**Kick-off: mobile robot with a cobot arm for bins of screws**

Our customers run manual assembly lines. Fitters leave their stations to fetch screws, and the lines wait. We will build a mobile robot with a collaborative arm that takes full bins from a rack at its side, carries them to the stations and sets them down. We expect to sell 60 a year.

**The work**
- The bins are the plants' own: 300 x 120 x 105 mm, tapering to 288 x 108 mm at the bottom, up to 2.5 kg full. Three travel per trip, their undersides 600 to 800 mm above the floor so that people can reach them too.
- The arm is rated for 6 kg at a tool flange to ISO 9409-1-50-4-M6. It reaches at least 900 mm from its base axis with the tool pointing down.
- The grip presses with 100 N. A bin released 7 mm off its place on the robot must still settle.

**The plant**
- Dry indoor concrete, with 1:12 ramps between halls. Speed at least 0.9 m/s.
- Narrow aisles: at most 700 mm wide and 1,100 mm long with the arm folded. At most 250 kg.
- 6 hours between charges at a mean draw of 250 W. It charges without a person's help.
- Plant electricians service it, so no circuit may exceed 60 V DC.

**People**
- It works among them. It must see them on all sides, stop, and have an emergency stop in reach from either side. ISO 3691-4 and ISO 10218 apply.
- After a stop, staff must be able to push it away and move the arm by hand.

We are a medium-sized machine builder with machining, sheet-metal, welding, painting and assembly shops. Regular suppliers cover castings, forgings, extrusions, mouldings, printed parts, gears, springs and electronics.

---

**What the brief asks in numbers**

Three cases size the robot: 250 kg on a 1:12 ramp, 6 kg at full reach, and that same reach sideways over a narrow base. I build it in three layers: a low drive base, a control cabinet whose top carries the bins, and the arm at the rear.

**1. Keeping the drive wheels down at a ramp's foot**

Two driven wheels at mid-length let the robot turn on the spot; four casters carry its ends. On a rigid chassis the drive wheels would hang about 14 mm in the air at the foot of a 1:12 ramp. So each drive wheel shares a rocking bogie with one front caster, and both bogies turn on one Ø25 cross shaft, 100 mm ahead of the wheels. The worst rocking angle is about 3.7° (4.76° of ramp less 1.04° of chassis tilt); the bogies allow 4°.

If the bogies carried all 250 kg, each side would take 1,230 N. At 110 mm from the chassis wall that is 135 N m, or 88 MPa in the shaft, against a yield of at least 305 MPa for C45.

On the ramp, slope and rolling drag need about 250 N, so 9.4 N m per Ø150 wheel. The bought 400 W gearmotors give 23 N m, and 840°/s makes 1.1 m/s. Their brakes hold 1.5 x 20 = 30 N m against 7.6 N m.

**2. Seeing all round from a base 600 mm wide**

One 275° scanner leaves 85° blind. Two at diagonally opposite corners cover each other's gap. They look out of a slot between the base covers at 240 mm and the cabinet's plate at 287 mm. Four solid 40 mm posts carry the cabinet through this slot, set inboard of the scanners. Contact edges at both ends form the outline, 600 x 950 mm.

**3. An arm with three joint sizes**

Links of 505 and 390 mm plus 100 mm of wrist reach 995 mm forward; with 147 mm of side offset the tool is 1,006 mm from the base axis.

| Joint | Needed at full reach | Rated | Brake at output |
|---|---|---|---|
| J2 | 169 N m | 190 N m | 300 N m |
| J3 | 72 N m | 80 N m | 200 N m |
| J4 to J6 | about 21 N m (6 kg at 0.3 m, 3.6 kg of wrist at 0.1 m) | 28 N m | 50 N m |

The J2 and J3 loads are estimates with 6 kg carried on top of the gripper, still to be measured. One joint size throughout would be simpler, but three 7 kg modules at the wrist add some 15 kg at 0.9 m, about 130 N m, and J2 fails.

All joints share one layout: frameless motor, 100:1 strain wave gear, crossed roller bearing, brake and two encoder rings round a hollow shaft for the wires. Eight M8 screws of class 12.9 clamp the large output: 8 x 24 kN x 0.15 x 20 mm = 576 N m, above the 330 N m peak. Their heads bear on 7075; the other flanges are 6061.

The upper arm is a 94 x 3 mm tube, 297 mm long. At 169 N m it bends 0.8 mrad, under 1 mm at the tool.

**4. Not tipping over sideways**

With its wheel swivelled inward, a caster supports at 180 mm from the centreline. Taking 6 kg at 1.0 m and the 29 kg arm at 0.5 m, the overturning moment is 14 kg m. The other 161 kg hold 29 kg m.

**5. Catching and holding a tapered bin**

Three nests at 165 mm pitch take 466 mm of the deck's width. Each pocket has 1 mm of play per side under a 7 mm funnel, so it catches a bin 8 mm off. Acetal lets the bin slide in.

One pinion drives two racks, so the jaws stay centred. 2 N m at 9 mm radius is 222 N, shared by the two racks: 111 N per jaw before friction. Pads 5 mm thick reach the wall under the bin's rim. Open, they are 134 mm apart, 7 mm clear of the bin on each side.

**6. Power below 60 V**

A 51.2 V, 30 Ah lithium iron phosphate pack peaks at 58.4 V. It lies low at the rear, with charging contacts on its end plate. A safety controller reads scanners, contact edges and stop buttons; it drops two contactors and the arm's brake line. A key switch frees the wheel brakes, and a held button lets the arm yield. On a ramp, a key left turned would let the robot run away, so this switch springs back and closes the brakes when let go. Whoever moves the robot then stands behind it with one hand on the switch, so a folding handle sits beside it, at the middle of the rear, for pulling backward. A ramp's 250 N would bend the 1.5 mm skin, so the handle's screws go through it into a steel block on the frame.

Down a ramp at 1.1 m/s, 204 N of slope less 46 N of drag give back 174 W. A full pack can't take that, and the voltage would climb past 60 V. So each wheel driver has a brake chopper, set to 59 V, and a 10 ohm, 100 W resistor on the chassis deck. Shared evenly, that is 87 W per resistor. But both hang on one supply, so the chopper that opens first may put all 174 W into its own resistor, above the rating. Over a 12 m ramp, 11 s, that is 1.9 kJ, which warms its 115 g by about 20 K. Whether the plants have longer ramps is still to be asked. For the moment of a stop each can take up to 348 W.

**7. Wires inside, one conduit outside**

Power, brake line and CAN run through the hollow shafts. The wrist camera's Ethernet cable runs in a conduit strapped outside, with slack at the shoulder, elbow and wrist. It costs arm range: the controller holds J1 to -60 to 150° from the travel pose.

**Making it, at 60 a year**

- Chassis: S235 plate, laser-cut, some bent, welded to sawn bar, then powder-coated. Bores that must line up are finished after welding.
- Cabinet: 40 x 40 x 2 mm tube, sawn and jig-drilled; 1.5 mm DC01 skins and doors. The rear handle's block is sawn from 80 x 20 mm bar and welded to the frame.
- Base covers: vacuum-formed ABS with 1° draft; openings are routed, so both ends share a forming tool.
- Joint housings and elbow: sand-cast A356. Their hollow, angled shapes waste much metal if milled from solid, and volume is too low for die-casting tools.
- Flanges and shafts: turned. Link tubes: sawn, then bonded and pinned.
- Gripper: laser-cut and milled 6061; hobbed pinion and milled racks of C45.
- Wrist caps: printed PA12. J1 to J3 get aluminium caps, which take heat from the power switches.
- Bought: gearmotors, casters, scanners, gear sets, bearings, brakes, battery and controllers.

**Assembly and service**

1. Weld and coat chassis, bogies and frame.
2. Fit scanners, cross shaft, bogies and rear casters.
3. Add drivers, brake resistors, battery, bumpers, covers, slot walls and top plate.
4. Fit the prewired electrical plate, frame, skins, rear handle, doors, bin deck and arm plate.
5. Build the joints on the bench; join them from the foot outward, threading wires as you go; close the caps last.
6. Mount the tried gripper by two screws and two pins, then the conduit. Test the stop circuit.

The power board's fuses are behind the left door.

**Check against the brief**

- Three bins at 600 to 800 mm: met, 714 mm.
- 6 kg at the flange: met on estimated torque. The gripper's 3.1 kg count toward it, leaving 2.9 kg for a 2.5 kg bin.
- ISO flange: met, four M6 on a 50 mm circle, 63 mm spigot, 31.5 mm recess.
- Reach 900 mm: met, 1,006 mm.
- Grip 100 N: met by calculation, 111 N rated and 150 N at the driver's 2.7 N m limit, both before friction; to be tested.
- Set-down error 7 mm: met, 8 mm.
- Speed 0.9 m/s: met, 1.1 m/s.
- 1:12 ramp: met by geometry, but only about 7 mm remains under the chassis's front edge, so the ramps' feet must be measured for bumps. The drive wheels' grip is still to be worked out from the wheel loads.
- 700 x 1,100 mm: met, 600 x 950 mm.
- 250 kg: met at an estimated 190 kg; to be weighed.
- 6 hours: missed over the pack's life. 1,536 Wh / 250 W = 6.1 h holds only for a new pack run flat; to be tested. Aged to 80%, it lasts 4.9 h. 1,500 Wh / 0.8 = 1,875 Wh, so a 40 Ah pack (2,048 Wh) is needed before release. It adds weight and, as the bay is full, must grow upward under a raised part of the chassis deck. Its height and weight, that part of the deck, and new places for the navigation controller and cables that lie there are still to be worked out.
- Unattended charging: contacts fitted; the dock isn't in the model yet and must be designed, then docking tested.
- 60 V: met by the full pack, 58.4 V. Downhill the choppers open at 59 V; braking there with a full pack is to be tested.
- Seeing people, stopping and both standards: missed for a person lying down. The scanners' beams run at least 254 mm up, over ISO 3691-4's lying test body of 200 mm, so scanners and slot must move lower. The rest is to be tested. There is a stop button on each side.
- Moving it by hand after a stop: provided, with a handle at the rear for pulling back; force to be tested with one hand on the switch, and for the arm with one hand on its button.

I accept one weak spot: changing the battery means taking off the rear bumper. Two more stay open. The conduit's loop at the elbow has only 10 mm to spare at the arm's limits, and must be made longer. The joints have no hard stops and rely on those software limits; they need stops, or proof that the limits also hold while the arm is moved by hand.

The model does not yet include the larger pack: it still has the 30 Ah one, with no raised deck over it.

design.py (build123d, millimetres) builds the pieces and their assembly, and ends with product, the parts list, where each made piece names the folder of its shop programs. Part 1 of 4:

FILE: design.py
"""Mobile manipulator for parts bins: a differential-drive base, a control cabinet and a six-axis arm with a bin gripper."""
import functools
import math
from collections import defaultdict
from types import SimpleNamespace

from build123d import *


# Metric screws: pitch, clearance hole, cap head diameter, hexagon key
PITCH = {2.5: 0.45, 3: 0.5, 4: 0.7, 5: 0.8, 6: 1, 8: 1.25, 10: 1.5, 12: 1, 16: 1, 20: 1.5, 22: 1}  # from M12 the fine threads of sensors and buttons; M20 is EN 60423
CLEAR = {2.5: 2.9, 3: 3.4, 4: 4.5, 5: 5.5, 6: 6.6, 8: 9, 10: 11}
HEAD = {2.5: 4.5, 3: 5.5, 4: 7, 5: 8.5, 6: 10, 8: 13, 10: 16}
KEY = {2.5: 2, 3: 2.5, 4: 3, 5: 4, 6: 5, 8: 6, 10: 8}
LEAD_IN = 0.5
SLIP = 0.04  # play of a pilot, taken off the shaft
SPIGOT_PLAY = 0.12  # of the wide spigots between the modules
PRESS = 0.03  # of a flanged bush
PIN_PRESS, PIN_SEAT = 0.02, 10  # a dowel's hole is reamed under size; depth of the blind seat of a 6 x 16 pin
SEAT = 0.01  # a bearing's ground seat, k5
BOND, TUBE_BOND = 0.1, 0.4  # glue lines, on the diameter; the wider one takes up the tolerance of a raw tube
STRETCH = 1.6  # of a rubber band on its seat, on the diameter

# Arm
ARM_Y = 340
FOOT_H, FOOT_D, FOOT_FLANGE_H, FOOT_BOLT_PCD, FOOT_PIN_PCD, FOOT_BORE, FOOT_SEAT_D = 94, 160, 12, 142, 144, 110, 15
UPPER_ARM, UPPER_TUBE_D = 505, 94
FOREARM, FOREARM_TUBE_D, TUBE_WALL = 390, 66, 3
TUBE_COLLAR, TUBE_LAP = 22, 25
TUBE_PIN, TUBE_PIN_L, TUBE_PIN_ANGLES = 5, 6, (0, 110, 250)  # uneven, so that a tube's ends fit one way only.
TUBE_PIN_KIND = "slotted spring pin ISO 8752"  # made short enough to end flush with the bore that the wires run in.
ELBOW_OFFSET, ELBOW_R, ELBOW_NECK, ELBOW_WALL, ELBOW_BORE = 55, 53, 90, 5, 51
TOOL_FLANGE_H, TOOL_ROOM_D, TOOL_ROOM_H, TOOL_BOARD_PCD, TOOL_SOCKET_Z = 46, 50, 30, 39, -19
ISO_PCD, ISO_RECESS, ISO_RECESS_H, ISO_SPIGOT, ISO_SPIGOT_H = 50, 31.5, 6.2, 63, 6.5  # ISO 9409-1-50-4-M6
TOOL_PLUG_X, TOOL_POST = 15, 5
POSE = (191, 180, 57, 147, 90, 79)  # the travel pose, J1 to J6
SEAM, BAND_T, FLOOR_W, FLOOR_T, SINK, BLEND = 1, 1.2, 9, 5, 0.3, 5
CAP_WALL, CAP_TOP, CAP_POST, CAP_LAP, CAP_PLAY, BOARD_T, POST_AF, POST_THREAD = 2, 3, 12, 3, 0.3, 1.6, 5.5, 5
MOTOR_FLANGE_T, SLEEVE_FLANGE_T, SEAL_W, WASHER_T, SHAFT_FLAT = 3, 5, 4, 0.8, 0.8
GEAR_SCREWS, GEAR_RATIO, ENCODER_T, RING_T, RING_STEP, HUB_LIFT = 8, 100, 5.5, 3, 1, 1
INNER_SEAL_D, INNER_SEAL_W, LEAD_SLOT_H, LINER_T = 4, 3, 8, 0.5  # the seal's diameter is over the output shaft's.
BOARD_FLAT, BOARD_NOTCH, BUS_H = 3, 8, 8.5  # the ways of the motor's leads and of the bus
HEAT_BAR, HEAT_BAR_X, SWITCH_ROW, SWITCH_H = (54, 6, 10), -2.5, -25.5, 1.1  # over the large board's power switches.

# The driver boards' terminals and sockets: the middle of each, and its angle.
LARGE_SOCKETS = {"plus": (-6, 38, 0), "minus": (6, 38, 0), "outlet": (-27, 27, 0), "in": (17, 28.5, 0), "on": (28, 24, 0), "encoder": (31.5, 0, 90), "brake": (23.5, 0, 90),
                 "U": (-11.5, -36.5, 0), "V": (0, -36.5, 0), "W": (11.5, -36.5, 0)}
SMALL_SOCKETS = {"in": (0, 29, 0), "on": (-21, 20, 45), "motor": (0, -26.5, 0), "encoder": (23.5, 0, 90), "brake": (15.5, 0, 90)}
LUGS = ("plus", "minus", "outlet", "U", "V", "W")  # M3 terminals for ring lugs, each over a hole for its screw
TERMINAL_PITCH, TERMINAL_FRONT, TERMINAL_H = 3.5, 4.5, 3.5  # of a screw terminal block; a wire goes in from -y


def joint_size(**sizes):
    """A joint's sizes, with the stations along its axis: z = 0 at the output seam, rising toward the cap."""
    j = SimpleNamespace(**sizes)
    j.cup_z = SEAM + j.bearing_w
    j.spline_z = j.cup_z + j.cup_gap
    j.wall_z = j.spline_z + j.spline_w
    j.motor_z = j.wall_z + j.wall_t
    j.front_z = j.motor_z - 3
    j.stator_z = j.motor_z + 6
    j.rear_z = j.stator_z + j.stator_l + 1
    j.brake_z = j.rear_z + j.rear[2] + WASHER_T + 1.7
    j.encoder_z = j.brake_z + j.brake_l
    j.nose_z = j.spline_z + 2
    j.rotor_end = j.encoder_z + 0.5 + RING_T
    j.output_end = j.rotor_end + ENCODER_T
    j.clamp_z = j.cup_z + j.boss_t
    j.boss_z = j.out_l - j.web
    j.post_z = j.brake_z if j.post_pcd < j.stator_d else j.motor_z + MOTOR_FLANGE_T + SLEEVE_FLANGE_T
    j.board_z = j.post_z + j.post_l
    j.ceiling_z = j.board_z + BOARD_T + CAP_POST
    j.cap_z = j.ceiling_z + CAP_TOP
    j.room = j.barrel - 2 * j.wall
    j.step_d = j.barrel - 2 * CAP_WALL - CAP_PLAY
    j.lead_z = j.stator_z + 1.5
    return j


# The three joint sizes. Everything after the first line of each lies under the covers
# The output screws are class 12.9, as the cup's boss asks: at a friction of 0.15 they hold 576, 234 and 79 N m. rated is 0.7 to 0.73 of motor times ratio
LARGE = joint_size(
    name="large", barrel=140, neck=126, branch_x=94, branch_z=68, rim_z=134, cap_r=13,
    wall=5, socket=114, depth=14, rim=14, web=8, radial_n=12, radial_m=4, radial_l=12, dowel=4,
    gear=32, gear_d=110, gear_pcd=100, gear_m=5, gear_l=65, spline_w=14, cup_d=81, cup_gap=28, boss_d=52, boss_bore=26, boss_t=3.5,
    bearing_d=112, bearing_w=20, race_d=78, out_pcd=40, out_m=8, out_n=8, out_l=45, pin_pcd=45, pin=4, pin_l=40, pin_depth=9, tube_d=20, bore=16,
    wall_t=10, hub_d=82, front=(35, 47, 7), rear=(25, 37, 7), seal_d=42, seat_d=28, wave_pcd=29, wave_l=8, wave_thread=6.5,
    stator_d=102, gap_d=68, stator_l=24, sleeve_d=107, motor_pcd=116, motor_m=4, motor_l=14, flange_d=125, lead=2.4, lead_slot=10,
    brake_d=76, brake_l=11, brake_pcd=66, brake_screw=25, ring_d=44, post_pcd=84, post_l=22, board_d=92, sockets=LARGE_SOCKETS,
    motor_nm=2.6, brake_nm=3, rated=190, peak=330, speed=150)
MEDIUM = joint_size(
    name="medium", barrel=108, neck=100, branch_x=70, branch_z=60, rim_z=113, cap_r=10,
    wall=4.5, socket=90, depth=12, rim=13, web=7, radial_n=8, radial_m=4, radial_l=10, dowel=4,
    gear=25, gear_d=85, gear_pcd=75, gear_m=4, gear_l=55, spline_w=10, cup_d=63, cup_gap=24, boss_d=40, boss_bore=20, boss_t=3,
    bearing_d=86, bearing_w=18, race_d=56, out_pcd=30, out_m=6, out_n=8, out_l=40, pin_pcd=34, pin=3, pin_l=30, pin_depth=5, tube_d=20, bore=16,
    wall_t=10, hub_d=64, front=(35, 47, 7), rear=(25, 37, 7), seal_d=42, seat_d=28, wave_pcd=29, wave_l=8, wave_thread=6.5,
    stator_d=72, gap_d=48, stator_l=19, sleeve_d=77, motor_pcd=86, motor_m=4, motor_l=14, flange_d=94, lead=2, lead_slot=8,
    brake_d=66, brake_l=11, brake_pcd=56, brake_screw=25, ring_d=44, post_pcd=84, post_l=50, board_d=92, sockets=LARGE_SOCKETS,
    motor_nm=1.1, brake_nm=2, rated=80, peak=157, speed=180)
SMALL = joint_size(
    name="small", barrel=86, neck=78, branch_x=54, branch_z=46, rim_z=88, cap_r=10,
    wall=4, socket=68, depth=10, rim=11, web=6, radial_n=8, radial_m=3, radial_l=10, dowel=3,
    gear=17, gear_d=60, gear_pcd=54, gear_m=3, gear_l=45, spline_w=6.5, cup_d=43, cup_gap=20, boss_d=27, boss_bore=11, boss_t=2.5,
    bearing_d=62, bearing_w=16, race_d=39, out_pcd=19, out_m=5, out_n=6, out_l=35, pin_pcd=22, pin=3, pin_l=30, pin_depth=6.5, tube_d=11, bore=8,
    wall_t=8, hub_d=44, front=(25, 37, 7), rear=(17, 26, 5), seal_d=32, seat_d=20, wave_pcd=20, wave_l=6, wave_thread=4,
    stator_d=50, gap_d=33, stator_l=17, sleeve_d=55, motor_pcd=63, motor_m=3, motor_l=12, flange_d=70, lead=1.3, lead_slot=6,
    brake_d=46, brake_l=9, brake_pcd=39, brake_screw=20, ring_d=31, post_pcd=63, post_l=43, board_d=76, sockets=SMALL_SOCKETS,
    motor_nm=0.4, brake_nm=0.5, rated=28, peak=54, speed=230)
SIZES = {j.name: j for j in (LARGE, MEDIUM, SMALL)}
UPPER_TUBE_L, FOREARM_TUBE_L = UPPER_ARM - LARGE.branch_x - MEDIUM.branch_x - 2 * TUBE_COLLAR, FOREARM - ELBOW_NECK - SMALL.branch_x - TUBE_COLLAR

# Gripper: x points along the fingers, z = 0 at the tool flange
ADAPTER_D, ADAPTER_T = 82, 12
GRIP_BOX, GRIP_BOX_H, GRIP_BORE, GRIP_TIE = 66, 50, 56, 25
RAIL_PLATE_T, RAIL_PLATE_X, RAIL_PLATE_Y, TONGUE_X, TONGUE_Y = 10, 47, 80, 140, 18
RAIL_Z = -ADAPTER_T - GRIP_BOX_H - RAIL_PLATE_T
RAIL_X, RAIL_L, RAIL_Y, RAIL_HOLES = -32, 95, 30, (-5, 20, 45, 70)  # MGN12
CARRIAGE_Y, CARRIAGE_L, CARRIAGE_H, CARRIAGE_HOLES, CARRIAGE_THREAD = 50, 45.4, 13, 20, 3.5  # MGN12H
STOP_PIN, STOP_PIN_SEAT = 4, 8
CARRIER_Z, CARRIER_T, CARRIER_X, CARRIER_Y = RAIL_Z - CARRIAGE_H, 11, (-47, -9), (24, 80)
JAW_T, JAW_BACK, JAW_FRONT, JAW_STEP_Z, JAW_END_Z, JAW_HOLES, JAW_STROKE, JAW_GUSSET = 8, -20, 125, -110, -150, (-40, -20), 20, 35
FINGER_TIP, FINGER_W, FINGER_H, FINGER_HOLES, PAD_T = 193, 8, 9, (22, 68, 114), 5
MODULE, PINION_TEETH, PINION_W, RACK_W, RACK_TEETH, RACK_HOLES = 1, 18, 9, 9, 14, (30, 74)
PINION_HUB_D, PINION_HUB_L = 15, 7
GRIP_MOTOR_D, GRIP_MOTOR_H, GRIP_MOTOR_PCD, GRIP_SHAFT, GRIP_FLAT = 50, 36, 30, 8, 0.5
CAMERA_HOLES, CAMERA_BLOCK_H, WRIST_CAMERA = (75, 120), 18, (100, 30, 22)
CONDUIT_D, STRAP_W, STRAP_T, GLAND_AT, GLAND_H, MOTOR_LEAD_Z = 16, 12, 2.5, (-10, -52), 14, -36
GLAND_M, GLAND_BORE = 20, 15.5  # EN 60423 M20 x 1.5

# Base: covers, bumpers and what shows on them
BASE_W, BASE_L, BASE_R, SKIRT_Z, BASE_TOP, BASE_EDGE_R = 574, 924, 65, 70, 240, 12
COVER_T, COVER_DRAFT, COVER_SPLIT, COVER_GAP = 3, 1, 290, 1
BUMPER_Z, BUMPER_W, BUMPER_RAIL_T, BUMPER_INSET, BUMPER_SCREW_X, GUSSET_T = 40, 14, 5, 1, 113, 3
BUMPER_LIP, BUMPER_GRIP = 3, 0.2  # the edge's clip foot: each lip's thickness, and its grip on the rail.
CHASSIS_INSET = BUMPER_INSET + BUMPER_RAIL_T
LIGHT_Z, LIGHT_H, LIGHT_REACH = 175, 20, 30
SONAR_Z, SONAR_PITCH, LOW_CAMERA_Z, LOW_CAMERA = 137, 33, 98, (52, 32)
SCANNER_AT, SCANNER_D, SCANNER_BOX, SCANNER_TOP, SCANNER_PCD = (232, -403), 62, 66, 279, 44
POST_X, POST_Y, POST, POST_R, SLOT_WALL_T, SLOT_WALL_Z = 175, 345, 40, 3, 1.5, 243
CORNER_X, CORNER_Y = BASE_W / 2 - BASE_R, BASE_L / 2 - BASE_R

# Chassis and running gear
GROUND, CHASSIS_FLOOR_T, TUB_X, TUB_WALL_T, BULKHEAD_T, CHASSIS_DECK_Z, CHASSIS_DECK_T, CHASSIS_DECK_R = 30, 4, 130, 6, 4, 171, 6, 52
FLOOR_TOP, CHASSIS_TOP, CHASSIS_Y, BULKHEADS = GROUND + CHASSIS_FLOOR_T, CHASSIS_DECK_Z + CHASSIS_DECK_T, BASE_L / 2 - CHASSIS_INSET, (-135, 50)
WHEEL_D, WHEEL_W, TRACK, WHEEL_SHAFT, WHEEL_HUB_L = 150, 50, 480, 16, 35
GEARBOX, GEARBOX_L, GEARMOTOR_L, GEARBOX_PILOT, GEARBOX_PCD = 64, 70, 188, 50, 70
PIVOT_Y, PIVOT_Z, PIVOT_D, PIVOT_HUB_D, BUSH_D, BUSH_L, BUSH_FLANGE, COLLAR_W = -100, 110, 25, 45, 32, 25, 2, 12
BOGIE_X, BOGIE_T, BOGIE_SWING, BOGIE_PAD_T = 196, 12, 4, 8  # the swing keeps the drive wheels down at the foot of a 1:12 ramp
CASTER_X, CASTER_Y, CASTER_H, CASTER_D, CASTER_W, CASTER_TRAIL, CASTER_HOLES, CASTER_PLATE = 208, 330, 100, 75, 30, 28, (60, 80), (84, 104, 4)
BATTERY, JAMB_W, BATTERY_PLUG, CASTER_BRACKET_T = (200, 128), 22, (60, 8, 42), 8
GUIDE_Z, GUIDE_T, GUIDE_PLAY, GUIDE_LEAD = 80, 4, 1, 60
SPOT_FACE = 0.5  # levels the formed sheet under a screw head
COVER_STANDS, SIDE_STANDS = [(-245, -320), (245, -320), (-100, -420), (100, -420)], [(245, -200), (245, 200)]
HARNESS_Y, HARNESS_D, BUMPER_LEAD = -40, 70, (255, -255)

# Cabinet
CAB_W, CAB_L, CAB_R, SKIN_T, SKIN_Z, SKIN_TOP = 550, 920, 40, 1.5, 296, 704
TOP_PLATE_Z, TOP_PLATE_T, DECK_Z, DECK_T = 287, 8, 706, 4
STEP_Y, STEP_TOP, ARM_PLATE_TOP, ARM_PLATE_T, DOOR_Y = 230, 815, 822, 20, -190
LATCH_Y, LATCH_Z, LATCH = -146, 500, (22, 80)
DEPTH_CAMERA, DEPTH_CAMERA_Z, GRILLE, GRILLE_Z = (104, 23), 660, (80, 54), 611
STOP_Y, STOP_Z, PANEL_HOLE = 300, 748, 22.3
BIN, BIN_Y, BIN_TAPER, NEST, NEST_PITCH, NEST_FLOOR = (120, 300, 105), -205, 6, (136, 320, 18), 165, 4
NEST_LEAD, NEST_SLOPE = 7, 30  # the funnel round a nest's pocket, and its angle from upright.
LABEL, LABEL_Z = (60, 34, 7), 36
BUTTONS, CONDUIT_BOX, CONDUIT_BOX_AT = [(190, 345), (190, 390)], (84, 56, 38), (-135, 300)
LOOP_Y = 452  # the conduit's slack for J1 and J2 lies in a loop behind the shoulder
FRAME_X, FRAME_Y, TUBE, TUBE_T, SOLE_T, HEAD_BAR_T, MID_RAIL_Y = 230, 435, 40, 2, 8, 12, -150
SOLE_BOLTS, HEAD_BOLTS, DECK_SCREWS, STEP_SCREWS = (-365, -100, 130, 333), (298, 370), (-380, 90), (730, 770)
LUG_T, LUG_W, LUG_LEG, LUG_HOLE = 2, 30, 20, 12
RIVET_HOLE, RIVET_L, RIVET_NECK, VENT_D = 6.1, 10.5, 3.5, 13  # M4 blind rivet nut
HINGE_AT, HINGE_ZS, HINGE_H, DOOR_GAP = (268, 220), (370, 630), 50, 2
TRAY, TRAY_LIFT, TRAY_HOLES, DIN_Y, DIN_L = (400, 740, 2), 12, ((-185, 185), (-315, -95, 135, 315)), -125, 260
FAN, FAN_Z, FAN_HOLES, GUARD_T = (120, 25), 650, 105, 1.6
FRAME_Z, TRAY_TOP, STEP_POST_Y = TOP_PLATE_Z + TOP_PLATE_T, TOP_PLATE_Z + TOP_PLATE_T + TRAY_LIFT + TRAY[2], STEP_Y + SKIN_T + TUBE / 2
RELEASE_X, RELEASE_Z = 130, 680  # the two brake releases in the rear skin
PULL_Z = 768  # the folding handle between them, above the fan

# The power board lies behind the left door, with its fuses in reach.
POWER_BOARD, POWER_LIFT, POWER_HOLES = (160, 100), 10, ((-74, 0, 74), (-44, 44))
POWER_AT = Pos(105, 70, TRAY_TOP + POWER_LIFT) * Rot(0, 0, 180)
POWER_SOCKETS = {"battery": (-55, 26), "contactors": (0, -25), "converter": (-61, -25), "right wheel": (15, 26), "arm": (37, 26), "left wheel": (59, 26)}
POWER_FUSES, POWER_FUSE_Y = {name: x for name, (x, _) in POWER_SOCKETS.items() if name != "battery"} | {"contactors": -29}, 3.6

# Bought electrical units: what each is, its box, its mass in grams, and where its copies stand.
UNITS = {
    "Wheel driver": ("servo driver 24-60 V 20 A, CANopen, safe torque off, brake chopper, brake output with release input", (70, 140, 36), 450, [(x, 60, CHASSIS_TOP) for x in (-150, 150)]),
    "Navigation controller": ("navigation controller with inertial sensor, 24 V 15 W", (120, 150, 44), 900, [(0, 250, CHASSIS_TOP)]),
    "Brake resistor": ("wirewound resistor 10 Ohm 100 W in aluminium case", (48, 66, 26), 115, [(x, -130, CHASSIS_TOP) for x in (-155, 155)]),
    "Contactor": ("DC contactor 100 V 100 A, coil 24 V, mirror contact", (44, 46, 58), 250, [(x, 38, TRAY_TOP) for x in (-50, -105)]),
    "Precharge resistor": ("wirewound resistor 15 Ohm 50 W in aluminium case", (28, 50, 16), 35, [(-160, 38, TRAY_TOP)]),
    "Converter": ("DC-DC converter 36-72 V to 24 V 10 A", (150, 46, 32), 550, [(-100, 112, TRAY_TOP)]),
    "Arm controller": ("arm controller, logic 24 V, power 40-60 V in, 48 V 20 A out and 30 A for 3 s, CAN, with brake chopper", (300, 190, 130), 6500, [(0, 255, TRAY_TOP)]),
    "Computer": ("fanless vision computer 24 V 45 W, Wi-Fi", (220, 90, 70), 2000, [(0, -245, TRAY_TOP)]),
}
UNIT_EAR = 12

# ---------------------------------------------------------------- features
UP = (Align.CENTER, Align.CENTER, Align.MIN)
DOWN = (Align.CENTER, Align.CENTER, Align.MAX)
FLIP = Rot(180, 0, 0)
HALF_TURN = Rot(0, 0, 180)


def outline(points, plane=Plane.XY):
    """A sketch through points; a third number rounds that corner."""
    with BuildSketch(plane) as sketch:
        with BuildLine():
            Polyline(*[p[:2] for p in points], close=True)
        make_face()
        for x, y, radius in (p for p in points if len(p) == 3):
            fillet(sketch.vertices().sort_by_distance((x, y, 0))[0], radius)
    return sketch.sketch


def lathe(points):
    """A half section through (diameter, z); a third number chamfers that corner, or rounds it if negative."""
    corners = []
    for k, (d, z, *edge) in enumerate(points):
        here = Vector(d / 2, z)
        if edge and edge[0] > 0:
            for d2, z2, *_ in (points[k - 1], points[(k + 1) % len(points)]):
                cut = here + (Vector(d2 / 2, z2) - here).normalized() * edge[0]
                corners.append((cut.X, cut.Y))
        else:
            corners.append((here.X, here.Y, *[-r for r in edge]))
    return outline(corners, Plane.XZ)


def hoop(inside, outside, z0, z1):
    """The half section of a plain ring."""
    return lathe([(inside, z0), (outside, z0), (outside, z1), (inside, z1)])


def circle_of(pcd, count, z, start=0.0, turn=Location()):
    """Places on a bolt circle. Each place's z points out of the work, toward the screw's head."""
    return [Rot(0, 0, start + 360 * k / count) * Pos(pcd / 2, 0, z) * turn for k in range(count)]


def round_about(d, count, z):
    """Places for a ring of radial screws."""
    return circle_of(d, count, z, 180 / count, Rot(0, 90, 0))


def grid(xs, ys, z, turn=Location()):
    return [Pos(x, y, z) * turn for x in xs for y in ys]


def both(value):
    return (-value, value)


def sunk(places, depth):
    """The same places, further into the work."""
    return [at * Pos(0, 0, -depth) for at in places]


def drill(places, d, depth):
    with Locations(places):
        Cylinder(d / 2, depth, align=DOWN, mode=Mode.SUBTRACT)


def tap_blind(places, m, depth):
    """A blind thread, with the tap drill's run-out under it."""
    drill(places, m, depth)
    drill(places, m - PITCH[m], depth + 2 * PITCH[m])


def counterbore(places, m, depth, seat):
    drill(places, CLEAR[m], depth)
    drill(places, HEAD[m] + (1 if m > 3 else 0.5), seat)


def sinker(d, top, depth):
    with BuildPart() as tool:
        revolve(lathe([(0, 0.2), (top + 0.4, 0.2), (d, (d - top) / 2), (d, -depth), (0, -depth)]), Axis.Z)
    return tool.part


def countersink(places, m, depth, below=0.0):
    """For ISO 10642, whose head lies by below under the face."""
    top = 2.24 * m + 2 * below
    with Locations([at * Rot(0, 0, 40) for at in places]):
        add(sinker(CLEAR[m], top, depth), mode=Mode.SUBTRACT)


def block(x0, x1, y0, y1, z0, z1, mode=Mode.ADD):
    with Locations(((x0 + x1) / 2, (y0 + y1) / 2, (z0 + z1) / 2)):
        Box(abs(x1 - x0), abs(y1 - y0), abs(z1 - z0), mode=mode)


# ---------------------------------------------------------------- standard parts
def make_screw(standard, m, length):
    """ISO 4762 cap head, ISO 7380 button head or ISO 10642 countersunk head, with its hexagon socket."""
    tip = [(0, -length), (m, -length, 0.12 * m)]
    top = {"ISO4762": m, "ISO7380": 0.55 * m, "ISO10642": 0}[standard]
    head = {"ISO4762": [(m, 0), (HEAD[m], 0), (HEAD[m], top, 0.1 * m)],
            "ISO7380": [(m, 0), (1.9 * m, 0), (1.9 * m, 0.1 * m), (1.5 * m, 0.38 * m), (0.9 * m, top)],
            "ISO10642": [(m, -0.62 * m), (2.24 * m, 0)]}[standard]
    with BuildPart() as screw:
        revolve(lathe([*tip, *head, (0, top)]), Axis.Z)
        with BuildSketch(Plane.XY.offset(top)):
            RegularPolygon((KEY[m] if standard == "ISO4762" else 0.62 * m) / 2, 6, major_radius=False)
        extrude(amount=-0.42 * m, mode=Mode.SUBTRACT)
    return screw.part


def make_set_screw(m, length):
    with BuildPart() as screw:
        revolve(lathe([(0, -length), (m, -length, PITCH[m]), (m, 0, 0.3), (0, 0)]), Axis.Z)
        with BuildSketch():
            RegularPolygon(m / 4, 6, major_radius=False)
        extrude(amount=-0.4 * m, mode=Mode.SUBTRACT)
    return screw.part


def make_dowel(d, length):
    with BuildPart() as dowel:
        revolve(lathe([(0, 0), (d, 0, 0.1 * d), (d, length, 0.1 * d), (0, length)]), Axis.Z)
    return dowel.part


def make_spring_pin(d, length):
    """ISO 8750, coiled, or ISO 8752, slotted, as it sits in its hole; coils and slot are left out"""
    with BuildPart() as pin:
        revolve(lathe([(0.55 * d, 0), (d + PIN_PRESS, 0, 0.1 * d), (d + PIN_PRESS, length, 0.1 * d), (0.55 * d, length)]), Axis.Z)
    return pin.part


def make_relieved_pin():
    """Locates along y only, so that a pair of holes need not match along x."""
    with BuildPart() as pin:
        add(make_dowel(6, 16))
        for x in both(4):
            block(x - 2, x + 2, -3, 3, PIN_SEAT, 16, Mode.SUBTRACT)
    return pin.part


def make_rivet_nut():
    """Flush type, knurled. The bulge that setting raises behind the sheet is left out"""
    with BuildPart() as nut:
        revolve(lathe([(4.4, 0), (RIVET_HOLE + 0.02, 0), (RIVET_HOLE + 0.02, -RIVET_L, LEAD_IN), (4, -RIVET_L), (4, -RIVET_NECK), (4.4, -RIVET_NECK)]), Axis.Z)
    return nut.part


def make_gland(m, length, head_d, head_h, bore):
    with BuildPart() as gland:
        revolve(lathe([(bore, -length), (m, -length, LEAD_IN), (m, 0), (head_d, 0), (head_d, head_h, -2), (bore, head_h)]), Axis.Z)
    return gland.part


def make_ring(inside, outside, height):
    """A plain bought ring: washer, seal, bush, magnet ring."""
    with BuildPart() as ring:
        revolve(hoop(inside, outside, 0, height), Axis.Z)
    return ring.part


def make_inner_ring(bore, outside, width):
    with BuildPart() as ring:
        revolve(hoop(bore, bore + 0.32 * (outside - bore), 0, width), Axis.Z)
    return ring.part


def make_outer_ring(bore, outside, width):
    """With its balls and shields."""
    shield, race = bore + 0.32 * (outside - bore) + 0.5, outside - 0.32 * (outside - bore)
    with BuildPart() as ring:
        revolve(lathe([(shield, 0.3), (race, 0.3), (race, 0), (outside, 0), (outside, width), (race, width), (race, width - 0.3), (shield, width - 0.3)]), Axis.Z)
    return ring.part


def make_spacer(m, across, length, stud):
    """Hexagon spacer, male and female."""
    with BuildPart() as spacer:
        with BuildSketch():
            RegularPolygon(across / 2, 6, major_radius=False, rotation=30)
        extrude(amount=length)
        Cylinder(m / 2, stud, align=DOWN)
        drill([Pos(0, 0, length)], m, min(length - 0.5, 2.5 * m))
    return spacer.part


# ---------------------------------------------------------------- arm: the coupling that all modules share
def branch(j):
    """The socket of a housing's side branch: z points out of it."""
    return Pos(j.branch_x, 0, j.branch_z) * Rot(0, 90, 0)


def radial_screws(j):
    return round_about(j.neck - 2 * BAND_T - 2 * SINK, j.radial_n, -j.depth / 2)


def dowel_place(j):
    return Pos(0, j.socket / 2 - FLOOR_W / 2, -j.depth)


def cut_socket(j, at=Location()):
    """Pilot bore, seat of the seal band, ring of countersunk holes and the dowel's hole."""
    revolve(at * lathe([(0, 1), (j.socket + 2 * LEAD_IN + 2, 1), (j.socket, -LEAD_IN), (j.socket, -j.depth), (0, -j.depth)]), Axis(at), mode=Mode.SUBTRACT)
    revolve(at * hoop(j.neck - 2 * BAND_T, j.neck + 3 * BLEND, -j.depth, 1), Axis(at), mode=Mode.SUBTRACT)
    countersink([at * p for p in sunk(radial_screws(j), -SINK)], j.radial_m, (j.neck - j.socket) / 2, SINK)
    drill([at * dowel_place(j)], j.dowel + 0.3, FLOOR_T + 0.5)  # the dowel finds the holes, the countersunk screws then centre them


def spigot(j):
    """The points of a coupling's male half, from its bore outward."""
    return [(j.socket - 2 * j.rim, -j.depth), (j.socket - SPIGOT_PLAY, -j.depth, LEAD_IN)]


def drill_spigot(j):
    tap_blind(round_about(j.socket, j.radial_n, -j.depth / 2), j.radial_m, 2 * j.radial_m + 1.5)
    drill([dowel_place(j) * FLIP], j.dowel - PIN_PRESS, 2 * j.dowel - 1)


def band_bore(j):
    return j.neck - 2 * BAND_T - STRETCH


def make_seal_band(j):
    """Its bore is drawn as it is cut, before it is stretched on."""
    with BuildPart() as band:
        revolve(hoop(band_bore(j), j.neck + 0.6, -j.depth + 0.2, -0.2), Axis.Z)
    return band.part


# ---------------------------------------------------------------- arm: joint module
def gear_screws(j):
    return circle_of(j.gear_pcd, GEAR_SCREWS, SEAM, 180 / GEAR_SCREWS, FLIP)


def motor_screws(j):
    return circle_of(j.motor_pcd, 4, j.motor_z + MOTOR_FLANGE_T + SLEEVE_FLANGE_T, 45)


def output_screws(j):
    return circle_of(j.out_pcd, j.out_n, -j.web, 0, FLIP)


def output_pins(j, z):
    return circle_of(j.pin_pcd, 2, z, 180 / j.out_n, FLIP)


def wave_screws(j):
    return circle_of(j.wave_pcd, 4, j.nose_z - 3, 45, FLIP)


def brake_screws(j):
    return circle_of(j.brake_pcd, 3, j.encoder_z + ENCODER_T)


def posts(j, z):
    return circle_of(j.post_pcd, 3, z, 60)


@functools.cache
def housing_skin(j_name, past=0):
    """The outside of a T housing. The pattern runs on by past at its three ends."""
    j = SIZES[j_name]
    nose, top = (j.barrel - j.neck) / 2, j.rim_z + CAP_LAP + past + 2 * BLEND
    with BuildPart() as skin:
        revolve(HALF_TURN * lathe([(0, SEAM - past), (j.neck, SEAM - past), *[(j.neck, SEAM)] * bool(past), (j.barrel, SEAM + nose, -2 * nose), (j.barrel, top), (0, top)]), Axis.Z)
        with Locations(branch(j) * Pos(0, 0, past) * Rot(0, 0, 135)):
            Cylinder(j.neck / 2, j.branch_x + past, align=DOWN)
        fillet(skin.edges().filter_by(GeomType.BSPLINE), BLEND)
        split(bisect_by=Plane.XY.offset(j.rim_z + CAP_LAP + past), keep=Keep.BOTTOM)
    return skin.part


@functools.cache
def branch_room(j_name):
    """The cored room behind a branch's socket, open toward the cap for the cables."""
    j = SIZES[j_name]
    floor = j.branch_x - j.depth - FLOOR_T
    with BuildPart() as room:
        with Locations(branch(j) * Pos(0, 0, -j.depth - FLOOR_T)):
            Cylinder(j.socket / 2 - 1, floor - 0.31 * j.barrel, align=DOWN)
        with Locations(branch(j)):
            Cylinder(j.socket / 2 - FLOOR_W, j.depth + FLOOR_T + 1, align=DOWN)
        Cylinder(j.bearing_d / 2 + j.wall, j.motor_z + 2, align=UP, mode=Mode.SUBTRACT)
    return room.part


def make_housing(j):
    with BuildPart() as housing:
        add(housing_skin(j.name))
        add(branch_room(j.name), mode=Mode.SUBTRACT)
        # seats of output bearing, circular spline and motor flange, and the motor room
        revolve(lathe([(0, SEAM), (j.bearing_d + 2 * LEAD_IN, SEAM), (j.bearing_d, SEAM + LEAD_IN), (j.bearing_d, j.spline_z + 1), (j.gear_d, j.spline_z + 1), (j.gear_d, j.wall_z),
                       (j.hub_d, j.wall_z), (j.hub_d, j.motor_z), (j.room, j.motor_z), (j.room, j.rim_z + CAP_LAP), (0, j.rim_z + CAP_LAP)]), Axis.Z, mode=Mode.SUBTRACT)
        revolve(hoop(j.step_d, j.barrel + 4 * BLEND, j.rim_z, j.rim_z + CAP_LAP), Axis.Z, mode=Mode.SUBTRACT)  # the cap goes over this step
        cut_socket(j, branch(j))
        drill(sunk(gear_screws(j), j.wall_z - SEAM), j.gear_m, j.wall_t)
        tap_blind(circle_of(j.motor_pcd, 4, j.motor_z, 45), j.motor_m, j.motor_l - MOTOR_FLANGE_T - SLEEVE_FLANGE_T + 1.4)
    return housing.part


def make_cap(j):
    """Smooth inside, so that it passes the wired board; it stands on the board's three posts."""
    inside, edge = j.barrel - 2 * CAP_WALL, j.rim_z + 0.3
    with BuildPart() as cap:
        revolve(lathe([(0, j.cap_z), (j.barrel, j.cap_z, -j.cap_r), (j.barrel, edge), (inside, edge, LEAD_IN), (inside, j.ceiling_z, 2 * CAP_WALL - j.cap_r), (0, j.ceiling_z)]), Axis.Z)
        countersink(posts(j, j.cap_z), 3, CAP_TOP, SINK)
    return cap.part


def make_heat_bar():
    """Takes the power switches' heat to the cap."""
    with BuildPart() as bar:
        Box(*HEAT_BAR, align=DOWN)
    return bar.part


def make_output_flange(j):
    with BuildPart() as flange:
        revolve(lathe([*spigot(j), (j.socket - SPIGOT_PLAY, 0, LEAD_IN), (j.boss_bore, 0, LEAD_IN), (j.boss_bore, -j.web), (j.socket - 2 * j.rim, -j.web)]), Axis.Z)
        drill(output_screws(j), CLEAR[j.out_m], j.web)
        drill(output_pins(j, -j.web), j.pin + 0.1, j.web)
        drill_spigot(j)
    return flange.part


def make_output_shaft(j, stock=0):
    """Clamps the cup to the bearing, carries the cables, and returns through the motor to the shoulder of its encoder ring.
    stock is left on the tube and the ring's seat, which are ground."""
    tube, seat, shoulder = j.tube_d - SLIP + stock, j.tube_d - RING_STEP + SEAT + stock, j.output_end - RING_T
    with BuildPart() as shaft:
        revolve(lathe([(j.bore, -j.web + 1, 0.3), (j.boss_bore - SLIP, -j.web + 1, 0.3), (j.boss_bore - SLIP, j.clamp_z), (j.boss_d, j.clamp_z), (j.boss_d, j.boss_z, LEAD_IN),
                       (tube, j.boss_z), (tube, shoulder, 0.2), (seat, shoulder), (seat, j.output_end, 0.3 + stock / 2), (j.bore, j.output_end, 0.3)]), Axis.Z)
        drill(sunk(output_screws(j), j.web + j.clamp_z), j.out_m, j.boss_z - j.clamp_z)
        drill(output_pins(j, j.clamp_z), j.pin, j.pin_depth)  # blind, so that the hollow pins don't drain the cup's grease
    return shaft.part


def make_gear_spacer(j):
    """Sets the circular spline at the cup's teeth."""
    with BuildPart() as spacer:
        revolve(lathe([(j.cup_d + 4, j.cup_z), (j.bearing_d - 0.3, j.cup_z, LEAD_IN), (j.bearing_d - 0.3, j.spline_z, LEAD_IN), (j.cup_d + 4, j.spline_z)]), Axis.Z)
        drill(sunk(gear_screws(j), j.bearing_w), CLEAR[j.gear_m], j.cup_gap)
    return spacer.part


def make_motor_flange(j):
    """Holds the rotor's front bearing and the shaft seal."""
    top, pilot = j.motor_z + MOTOR_FLANGE_T, j.stator_d - (SPIGOT_PLAY if j is LARGE else SLIP)
    with BuildPart() as flange:
        revolve(lathe([(j.seal_d, j.wall_z + 0.5, 0.3), (j.hub_d - SLIP, j.wall_z + 0.5, LEAD_IN), (j.hub_d - SLIP, j.motor_z), (j.flange_d, j.motor_z, 0.3), (j.flange_d, top, 0.3), (pilot, top),
                       (pilot, top + 2, LEAD_IN), (j.front[1], top + 2, LEAD_IN), (j.front[1], j.front_z), (j.seal_d, j.front_z)]), Axis.Z)
        drill(sunk(motor_screws(j), SLEEVE_FLANGE_T), CLEAR[j.motor_m], MOTOR_FLANGE_T)
        if j.post_z < j.brake_z:
            drill(posts(j, top), CLEAR[3], MOTOR_FLANGE_T)  # room under the studs of the board's posts
    return flange.part


def make_sleeve_blank(j):
    """Holds the stator and the rear bearing."""
    foot, lip = j.motor_z + MOTOR_FLANGE_T, j.rear_z + j.rear[2] + WASHER_T
    with BuildPart() as sleeve:
        revolve(lathe([(j.stator_d, foot, LEAD_IN), (j.flange_d, foot, 0.3), (j.flange_d, foot + SLEEVE_FLANGE_T, 0.3), (j.sleeve_d, foot + SLEEVE_FLANGE_T), (j.sleeve_d, j.brake_z, LEAD_IN),
                       (j.rear[1] - 5, j.brake_z), (j.rear[1] - 5, lip), (j.rear[1] + SLIP, lip), (j.rear[1] + SLIP, j.rear_z, LEAD_IN), (j.stator_d - 3, j.rear_z), (j.stator_d - 3, j.rear_z - 1), (j.stator_d, j.rear_z - 1)]), Axis.Z)
        drill(motor_screws(j), CLEAR[j.motor_m], SLEEVE_FLANGE_T)
        drill(circle_of(j.brake_pcd, 3, j.brake_z), 3, j.brake_z - j.rear_z)
        drill(posts(j, j.post_z), 3, j.brake_z - j.rear_z if j.post_z == j.brake_z else SLEEVE_FLANGE_T)
    return sleeve.part


def make_motor_sleeve(j):
    """The stator goes in leads last, and they drop into the slot in the mouth."""
    foot = j.motor_z + MOTOR_FLANGE_T
    with BuildPart() as sleeve:
        add(make_sleeve_blank(j))
        block(*both(j.lead_slot / 2), 0, -j.flange_d, foot, foot + LEAD_SLOT_H, Mode.SUBTRACT)
    return sleeve.part


def make_rotor_blank(j, stock=0):
    """As turned and tapped."""
    collar, front, rear, lead = j.front_z + j.front[2], j.front[0] + SEAT + stock, j.rear[0] + SEAT + stock, LEAD_IN + stock / 2
    seal, floor = j.tube_d + INNER_SEAL_D, j.nose_z + INNER_SEAL_W
    with BuildPart() as blank:
        revolve(lathe([(j.tube_d + 1, floor), (seal, floor), (seal, j.nose_z, 0.3), (front, j.nose_z, lead), (front, collar), (j.front[0] + 3.5, collar), (j.front[0] + 3.5, j.stator_z + 3), (j.seat_d - SLIP, j.stator_z + 3),
                       (j.seat_d - SLIP, j.rear_z, 0.3), (rear, j.rear_z), (rear, j.rotor_end, lead), (j.tube_d + 1, j.rotor_end)]), Axis.Z)
        tap_blind(sunk(wave_screws(j), 3), 3, j.wave_thread)  # the threads end short of the seal's hardened track
    return blank.part


def make_rotor_shaft(j):
    """The flat carries the brake's torque, and the brake's hub stops on its end."""
    with BuildPart() as shaft:
        add(make_rotor_blank(j))
        block(j.rear[0] / 2 - SHAFT_FLAT, j.rear[0], *both(j.rear[0]), j.brake_z + HUB_LIFT, j.rotor_end, Mode.SUBTRACT)
    return shaft.part


def make_stator(j):
    """Laminations between two potted end windings."""
    z0, z1 = j.stator_z, j.stator_z + j.stator_l
    with BuildPart() as stator:
        revolve(lathe([(j.gap_d + 2, z0), (j.stator_d - 3, z0), (j.stator_d - 3, z0 + 3), (j.stator_d - SLIP, z0 + 3), (j.stator_d - SLIP, z1), (j.gap_d + 2, z1),
                       (j.gap_d + 2, z1 - 3), (j.gap_d, z1 - 3), (j.gap_d, z0 + 3), (j.gap_d + 2, z0 + 3)]), Axis.Z)
    return stator.part


def make_circular_spline(j):
    with BuildPart() as spline:
        revolve(hoop(j.cup_d + 0.4, j.gear_d - SLIP, j.spline_z, j.wall_z), Axis.Z)
        drill(sunk(gear_screws(j), j.spline_z - SEAM), CLEAR[j.gear_m], j.spline_w)
    return spline.part


def make_flexspline(j):
    floor = j.clamp_z
    with BuildPart() as cup:
        revolve(lathe([(j.boss_bore, j.cup_z), (j.boss_d, j.cup_z), (j.boss_d, floor - 0.6), (j.cup_d, floor - 0.6), (j.cup_d, j.wall_z - 0.5), (j.cup_d - 1.2, j.wall_z - 0.5), (j.cup_d - 1.2, floor), (j.boss_bore, floor)]), Axis.Z)
        drill(sunk(output_screws(j), j.web + j.cup_z), CLEAR[j.out_m], j.boss_t)
        drill(output_pins(j, j.cup_z), j.pin, j.boss_t)
    return cup.part


def make_wave_generator(j):
    """The cam with its thin ball bearing."""
    with BuildPart() as cam:
        revolve(lathe([(j.tube_d + 1, j.nose_z - 3), (j.cup_d - 1.6, j.nose_z - 3), (j.cup_d - 1.6, j.wall_z - 1), (j.front[0] + SLIP, j.wall_z - 1), (j.front[0] + SLIP, j.nose_z), (j.tube_d + 1, j.nose_z)]), Axis.Z)
        drill(wave_screws(j), CLEAR[3], 3)
    return cam.part


def roller_track(j, play):
    middle, half = SEAM + j.bearing_w / 2, j.bearing_w / 5
    return [(j.race_d + play, middle - half), (j.race_d - 2 * half + play, middle), (j.race_d + play, middle + half)]


def make_roller_inner_ring(j):
    with BuildPart() as ring:
        revolve(lathe([(j.boss_bore, 0), (j.race_d, 0), *roller_track(j, 0), (j.race_d, j.cup_z), (j.boss_bore, j.cup_z)]), Axis.Z)
        drill(sunk(output_screws(j), j.web), CLEAR[j.out_m], j.cup_z)
        drill(output_pins(j, 0), j.pin, j.cup_z)
    return ring.part


def make_roller_outer_ring(j):
    """With its crossed rollers and seals."""
    with BuildPart() as ring:
        revolve(lathe([(j.bearing_d - SLIP, SEAM), (j.race_d + 0.1, SEAM), *roller_track(j, 0.1), (j.race_d + 0.1, j.cup_z), (j.bearing_d - SLIP, j.cup_z)]), Axis.Z)
        counterbore(gear_screws(j), j.gear_m, j.bearing_w, j.gear_m + 0.5)
    return ring.part


def make_brake_body(j):
    """Coil, springs, armature and counter plate."""
    with BuildPart() as body:
        revolve(hoop(j.rear[0] + 7, j.brake_d, 0, j.brake_l), Axis.Z)
        revolve(hoop(j.rear[0], j.brake_pcd - 6, j.brake_l - 3.7, j.brake_l - 1.3), Axis.Z, mode=Mode.SUBTRACT)
        drill(circle_of(j.brake_pcd, 3, j.brake_l), CLEAR[3], j.brake_l)
    return body.part


def make_brake_disc(j):
    with BuildPart() as disc:
        revolve(hoop(j.rear[0] + SEAT + SLIP, j.rear[0] + 6, HUB_LIFT, j.brake_l + 0.5), Axis.Z)
        block(j.rear[0] / 2 - SHAFT_FLAT + SLIP, j.rear[0] / 2 + 1, -5, 5, HUB_LIFT, j.brake_l + 0.5)
        revolve(hoop(j.rear[0] + 5, j.brake_pcd - 7, j.brake_l - 3.5, j.brake_l - 1.5), Axis.Z)
    return disc.part


def make_encoder_head(j):
    """Its sensor board lies between the rotor's ring and the output's ring."""
    with BuildPart() as head:
        revolve(lathe([(j.ring_d + 2, 0), (j.brake_d, 0), (j.brake_d, ENCODER_T), (j.tube_d + 3, ENCODER_T), (j.tube_d + 3, RING_T + 1), (j.ring_d + 2, RING_T + 1)]), Axis.Z)
        drill(circle_of(j.brake_pcd, 3, ENCODER_T), CLEAR[3], ENCODER_T)
    return head.part


def make_driver_board(j):
    """Round, with a hole for the through cables, a notch for those from the branch and a flat for the motor's leads."""
    with BuildPart() as board:
        with BuildSketch():
            Circle(j.board_d / 2)
            Circle(j.bore / 2 + 1, mode=Mode.SUBTRACT)
            with Locations((j.board_d / 2, 0)):
                Circle(BOARD_NOTCH, mode=Mode.SUBTRACT)
            with Locations((0, -j.board_d / 2)):
                Rectangle(j.board_d, 2 * BOARD_FLAT, mode=Mode.SUBTRACT)
        extrude(amount=BOARD_T)
        drill(posts(j, BOARD_T) + [Pos(*j.sockets[name][:2], BOARD_T) for name in LUGS if name in j.sockets], 3.2, BOARD_T)
    return board.part


# ---------------------------------------------------------------- arm: foot, links and tool flange
def foot_bolts():
    return circle_of(FOOT_BOLT_PCD, 4, FOOT_FLANGE_H, 45)


def make_foot():
    j, floor = LARGE, FOOT_H - LARGE.depth - FLOOR_T - 3
    with BuildPart() as foot:
        revolve(lathe([(FOOT_BORE, 0, 1), (FOOT_D, 0, 1), (FOOT_D, FOOT_FLANGE_H + 2), (j.neck, 46, -60), (j.neck, FOOT_H), (j.socket - 2 * FLOOR_W, FOOT_H), (j.socket - 2 * FLOOR_W, floor), (FOOT_BORE, floor)]), Axis.Z)
        cut_socket(j, Pos(0, 0, FOOT_H))
        drill(foot_bolts(), CLEAR[8], FOOT_FLANGE_H)
        drill(sunk(foot_bolts(), -FOOT_H), FOOT_SEAT_D, FOOT_H)
        drill(circle_of(FOOT_PIN_PCD, 2, 0, 0, FLIP), 6.05, 8)
    return foot.part


def tube_pins(d, z):
    """Three pins clock and centre a tube's end while its bond cures, and back it up afterward."""
    return [Rot(0, 0, angle) * Pos(d / 2, 0, z) * Rot(0, 90, 0) for angle in TUBE_PIN_ANGLES]


def make_tube_flange(j, tube_d):
    """Plugs into a socket, and is bonded and pinned into a link's tube."""
    plug = tube_d - 2 * TUBE_WALL - TUBE_BOND
    bore, wide = min(j.socket - 2 * j.rim, tube_d - 4 * TUBE_WALL), tube_d - 4 * TUBE_WALL
    inside = [(wide, TUBE_COLLAR + TUBE_LAP)] + [(wide, 4), (bore, 4)] * (wide > bore)
    with BuildPart() as flange:
        revolve(lathe([(bore, -j.depth), spigot(j)[1], (j.socket - SPIGOT_PLAY, 0.3), (j.neck, 0.3), (j.neck, 3), (tube_d, TUBE_COLLAR - 4), (tube_d, TUBE_COLLAR), (plug, TUBE_COLLAR), (plug, TUBE_COLLAR + TUBE_LAP, 1), *inside]), Axis.Z)
        drill_spigot(j)
        drill(tube_pins(tube_d, TUBE_COLLAR + TUBE_LAP / 2), TUBE_PIN, 3 * TUBE_WALL)
    return flange.part


def make_link_tube(d, length):
    with BuildPart() as tube:
        with BuildSketch():
            Circle(d / 2)
            Circle(d / 2 - TUBE_WALL, mode=Mode.SUBTRACT)
        extrude(amount=length)
        drill(tube_pins(d, TUBE_LAP / 2) + tube_pins(d, length - TUBE_LAP / 2), TUBE_PIN, 2 * TUBE_WALL)
    return tube.part


ELBOW_AXIS = Pos(0, 0, -ELBOW_OFFSET) * Rot(0, 90, 0)


def elbow_profile(radius, neck_d, end_d, end):
    """Half section along the forearm: a ball that runs out in a cone to the tube."""
    lean = math.asin((radius - neck_d / 2) / ELBOW_NECK)
    tangent = (radius * math.cos(lean), radius * math.sin(lean))
    with BuildSketch(Plane(ELBOW_AXIS * Rot(90, 0, 0))) as sketch:
        with BuildLine():
            RadiusArc((0, -radius), tangent, -radius)
            Polyline(tangent, (neck_d / 2, ELBOW_NECK), *[(end_d / 2, ELBOW_NECK)] * (end_d != neck_d), (end_d / 2, end), (0, end), (0, -radius))
        make_face()
    return sketch.sketch


def elbow_room(end):
    """The cored inside of the elbow."""
    j = MEDIUM
    with BuildPart() as room:
        revolve(elbow_profile(ELBOW_R - ELBOW_WALL, ELBOW_BORE, ELBOW_BORE, end), Axis(ELBOW_AXIS))
        Cylinder(j.socket / 2 - FLOOR_W, ELBOW_OFFSET, align=DOWN)
        block(-ELBOW_R, ELBOW_R, -ELBOW_R, ELBOW_R, 0, -j.depth - FLOOR_T - 3, Mode.SUBTRACT)
        Cylinder(j.socket / 2 - FLOOR_W, j.depth + FLOOR_T + 4, align=DOWN)
    return room.part


def elbow_skin(plug, past=0):
    """The elbow's outside. The pattern runs on by past at both ends."""
    with BuildPart() as skin:
        revolve(elbow_profile(ELBOW_R, FOREARM_TUBE_D, plug, ELBOW_NECK + TUBE_LAP + past), Axis(ELBOW_AXIS))
        with Locations((0, 0, past)):
            Cylinder(MEDIUM.neck / 2, ELBOW_OFFSET + past, rotation=(0, 0, 180), align=DOWN)
    return skin.part


def make_elbow():
    with BuildPart() as elbow:
        add(elbow_skin(FOREARM_TUBE_D - 2 * TUBE_WALL - TUBE_BOND))
        add(elbow_room(ELBOW_NECK + TUBE_LAP), mode=Mode.SUBTRACT)
        cut_socket(MEDIUM)
        drill([ELBOW_AXIS * HALF_TURN * at for at in tube_pins(FOREARM_TUBE_D, ELBOW_NECK + TUBE_LAP / 2)], TUBE_PIN, 3 * TUBE_WALL)
    return elbow.part


def tool_bolts():
    return circle_of(ISO_PCD, 4, -TOOL_FLANGE_H, 45, FLIP)


def make_tool_flange():
    j, face = SMALL, -TOOL_FLANGE_H
    with BuildPart() as flange:
        revolve(lathe([(TOOL_ROOM_D, 0), (j.neck, 0), (j.neck, face + ISO_SPIGOT_H, 3), (ISO_SPIGOT, face + ISO_SPIGOT_H), (ISO_SPIGOT, face, 1), (ISO_RECESS, face, 1), (ISO_RECESS, face + ISO_RECESS_H),
                       (0, face + ISO_RECESS_H), (0, -TOOL_ROOM_H), (TOOL_ROOM_D, -TOOL_ROOM_H)]), Axis.Z)
        cut_socket(j)
        tap_blind(tool_bolts(), 6, 9)
        drill([Pos(ISO_PCD / 2, 0, face) * FLIP], 6, ISO_RECESS_H)
        tap_blind(circle_of(TOOL_BOARD_PCD, 2, -TOOL_ROOM_H, 90), 3, 6.5)
        drill([Pos(j.neck / 2, 0, TOOL_SOCKET_Z) * Rot(0, 90, 0)], 12, (j.neck - TOOL_ROOM_D) / 2 + 1)
    return flange.part


def make_tool_board():
    with BuildPart() as board:
        Cylinder(TOOL_ROOM_D / 2 - 1.5, BOARD_T, align=UP)
        drill(circle_of(TOOL_BOARD_PCD, 2, BOARD_T, 90), 3.2, BOARD_T)
    return board.part


def make_tool_socket():
    with BuildPart() as socket:
        revolve(lathe([(4.5, -10), (12, -10, LEAD_IN), (12, 0), (14, 0), (14, 4), (10, 4), (10, 14, 1), (4.5, 14)]), Axis.Z)
    return socket.part


def make_conduit_strap(d):
    """Hook-and-loop strap with an eye for the conduit."""
    eye = d / 2 + STRAP_T + CONDUIT_D / 2 + 1
    with BuildPart() as strap:
        with BuildSketch():
            Circle(d / 2 + STRAP_T)
            with Locations((eye, 0)):
                Circle(CONDUIT_D / 2 + 1 + STRAP_T)
                Circle(CONDUIT_D / 2 + 1, mode=Mode.SUBTRACT)
            Circle(d / 2, mode=Mode.SUBTRACT)
        extrude(amount=STRAP_W / 2, both=True)
    return strap.part


# ---------------------------------------------------------------- gripper
def gripper_ties(z):
    """The two corners that rails and jaws leave open: these screws alone take the gripper off the arm."""
    return [Pos(s, s, z) * FLIP for s in both(GRIP_TIE)]


def gripper_corners(z):
    """The other two: screws from the rail plate below, and pins from the adapter above. Their x lies along the diagonal."""
    return [Pos(s, -s, z) * Rot(0, 0, -45) * FLIP for s in both(GRIP_TIE)]


def rail_screws(z):
    return grid([RAIL_X], RAIL_HOLES, z, FLIP)


def carriage_screws(z):
    return grid([RAIL_X + s for s in both(CARRIAGE_HOLES / 2)], [CARRIAGE_Y + s for s in both(CARRIAGE_HOLES / 2)], z, FLIP)

def rack_screws(z):
    return grid([MODULE - PINION_TEETH * MODULE / 2 - RACK_W / 2 - 1], RACK_HOLES, z, FLIP)


def jaw_stops(z):
    return grid([RAIL_X - 10], (CARRIAGE_Y + (CARRIAGE_L + STOP_PIN) / 2, CARRIAGE_Y - (CARRIAGE_L + STOP_PIN) / 2 - JAW_STROKE), z, FLIP)


def make_gripper_adapter():
    with BuildPart() as adapter:
        revolve(lathe([(20, 5), (ISO_RECESS - SLIP, 5, LEAD_IN), (ISO_RECESS - SLIP, 0), (ADAPTER_D, 0, 1), (ADAPTER_D, -ADAPTER_T, 1), (20, -ADAPTER_T)]), Axis.Z)
        counterbore(circle_of(ISO_PCD, 4, -ADAPTER_T, 45, FLIP), 6, ADAPTER_T, 7)
        drill([Pos(ISO_PCD / 2, 0, 0)], 6 - PIN_PRESS, PIN_SEAT)
        drill(gripper_ties(-ADAPTER_T), 6, ADAPTER_T)
        drill(gripper_corners(-ADAPTER_T), 6 - PIN_PRESS, PIN_SEAT)
    return adapter.part


def make_gripper_housing():
    with BuildPart() as housing:
        with BuildSketch(Plane.XY.offset(-ADAPTER_T)):
            RectangleRounded(GRIP_BOX, GRIP_BOX, 5)
            Circle(GRIP_BORE / 2, mode=Mode.SUBTRACT)
        extrude(amount=-GRIP_BOX_H)
        drill(gripper_ties(-ADAPTER_T - GRIP_BOX_H), CLEAR[6], GRIP_BOX_H)
        tap_blind(gripper_corners(-ADAPTER_T - GRIP_BOX_H), 4, 9)
        drill([at * FLIP for at in gripper_corners(-ADAPTER_T)], 6.05, 8)
        drill([Pos(GRIP_BOX / 2, 0, MOTOR_LEAD_Z) * Rot(0, 90, 0)], 8, (GRIP_BOX - GRIP_BORE) / 2 + 1)  # the motor lead's gland
    return housing.part


def make_rail_plate():
    x, y, top = RAIL_PLATE_X, RAIL_PLATE_Y, RAIL_Z + RAIL_PLATE_T
    with BuildPart() as plate:
        extrude(outline([(-x, -36, 8), (-14, -y, 8), (x, -y, 4), (x, -TONGUE_Y, 8), (TONGUE_X, -TONGUE_Y, 4), (TONGUE_X, TONGUE_Y, 4), (x, TONGUE_Y, 8), (x, 36, 8), (14, y, 8), (-x, y, 4)], Plane.XY.offset(RAIL_Z)), RAIL_PLATE_T)
        drill([Pos(0, 0, top)], 16.05, RAIL_PLATE_T)
        drill([Pos(*GLAND_AT, top)], GLAND_M, RAIL_PLATE_T)
        drill(gripper_ties(RAIL_Z), CLEAR[6], RAIL_PLATE_T)
        counterbore(gripper_corners(RAIL_Z), 4, RAIL_PLATE_T, 5)
        counterbore(circle_of(GRIP_MOTOR_PCD, 4, RAIL_Z, 45, FLIP), 3, RAIL_PLATE_T, 4)
        for side in (Location(), HALF_TURN):
            drill([side * p for p in rail_screws(RAIL_Z)], 3, RAIL_PLATE_T)
            drill([side * p for p in jaw_stops(RAIL_Z)], STOP_PIN - PIN_PRESS, STOP_PIN_SEAT)
        drill(grid(CAMERA_HOLES, [0], top), CLEAR[4], RAIL_PLATE_T)
    return plate.part


def make_gripper_motor():
    with BuildPart() as motor:
        revolve(lathe([(GRIP_SHAFT + 0.1, -3), (16, -3), (16, 0), (GRIP_MOTOR_D, 0), (GRIP_MOTOR_D, GRIP_MOTOR_H, 2), (0, GRIP_MOTOR_H), (0, 12), (GRIP_SHAFT + 0.1, 12)]), Axis.Z)
        drill(circle_of(GRIP_MOTOR_PCD, 4, 0, 45, FLIP), 3, 8)
    return motor.part


def make_gripper_motor_shaft():
    end = -RAIL_PLATE_T - 3 - PINION_W - PINION_HUB_L
    with BuildPart() as shaft:
        revolve(lathe([(0, end), (GRIP_SHAFT, end, 0.3), (GRIP_SHAFT, 11.9), (0, 11.9)]), Axis.Z)
        block(GRIP_SHAFT / 2 - GRIP_FLAT, GRIP_SHAFT, *both(GRIP_SHAFT), end, end + PINION_HUB_L + 2, Mode.SUBTRACT)
    return shaft.part


BACKLASH = 0.08
SET_SCREW_AT = Pos(PINION_HUB_D / 2, 0, -PINION_HUB_L / 2) * Rot(0, 90, 0)


def make_pinion_blank():
    tip, bore = MODULE * (PINION_TEETH + 2), GRIP_SHAFT + 0.05
    with BuildPart() as blank:
        revolve(lathe([(bore, -PINION_HUB_L), (PINION_HUB_D, -PINION_HUB_L), (PINION_HUB_D, 0), (tip, 0), (tip, PINION_W), (bore, PINION_W)]), Axis.Z)
        drill([SET_SCREW_AT], 3, PINION_HUB_D / 2)
    return blank.part


def make_pinion():
    """Involute, 20 degrees."""
    pitch, alpha = MODULE * PINION_TEETH / 2, math.radians(20)
    base, tip, root = pitch * math.cos(alpha), pitch + MODULE, pitch - 1.25 * MODULE
    involute = lambda r: math.tan(math.acos(base / r)) - math.acos(base / r)
    half = lambda r: (math.pi * MODULE / 2 - BACKLASH) / (2 * pitch) + involute(pitch) - involute(r)
    polar = lambda r, a: (r * math.cos(a), r * math.sin(a))
    radii = [base + (tip - base) * k / 4 for k in range(5)]
    with BuildPart() as pinion:
        with BuildSketch():
            with BuildLine():
                for k in range(PINION_TEETH):
                    a, step = (k + 0.5) * 2 * math.pi / PINION_TEETH, 2 * math.pi / PINION_TEETH
                    Line(polar(root, a - half(base)), polar(base, a - half(base)))
                    Spline([polar(r, a - half(r)) for r in radii])
                    RadiusArc(polar(tip, a - half(tip)), polar(tip, a + half(tip)), -tip)
                    Spline([polar(r, a + half(r)) for r in radii[::-1]])
                    Line(polar(base, a + half(base)), polar(root, a + half(base)))
                    RadiusArc(polar(root, a + half(base)), polar(root, a + step - half(base)), -root)
            make_face()
        extrude(amount=PINION_W)
        Cylinder(PINION_HUB_D / 2, PINION_HUB_L, align=DOWN)
        drill([Pos(0, 0, PINION_W)], GRIP_SHAFT + 0.05, PINION_W + PINION_HUB_L)
        drill([SET_SCREW_AT], 3, PINION_HUB_D / 2)
    return pinion.part


RACK_GAPS = [(k - 3.5) * math.pi * MODULE for k in range(RACK_TEETH)]


def make_rack():
    line, slope = -MODULE * PINION_TEETH / 2, math.tan(math.radians(20))
    half = (math.pi * MODULE / 2 + BACKLASH) / 2
    with BuildPart() as rack:
        block(line + MODULE, line + MODULE - RACK_W, RACK_GAPS[0] - 2.5, CARRIER_Y[1] - 1, CARRIER_Z, CARRIER_Z + RACK_W)
        with BuildSketch(Plane.XY.offset(CARRIER_Z)):
            with Locations([(line, y) for y in RACK_GAPS]):
                Polygon(*[(-x * MODULE, s * (half - x * MODULE * slope)) for x, s in ((-1.1, 1), (1.25, 1), (1.25, -1), (-1.1, -1))], align=None)
        extrude(amount=RACK_W, mode=Mode.SUBTRACT)
        drill(rack_screws(CARRIER_Z), 3, RACK_W)
    return rack.part


def make_guide_rail():
    with BuildPart() as rail:
        block(RAIL_X - 6, RAIL_X + 6, RAIL_Y - RAIL_L / 2, RAIL_Y + RAIL_L / 2, RAIL_Z - 8, RAIL_Z)
        for x in both(6):
            block(RAIL_X + x - 1, RAIL_X + x + 1, RAIL_Y - RAIL_L / 2, RAIL_Y + RAIL_L / 2, RAIL_Z - 6.5, RAIL_Z - 4.5, Mode.SUBTRACT)
        counterbore(rail_screws(RAIL_Z - 8), 3, 8, 4.5)
    return rail.part
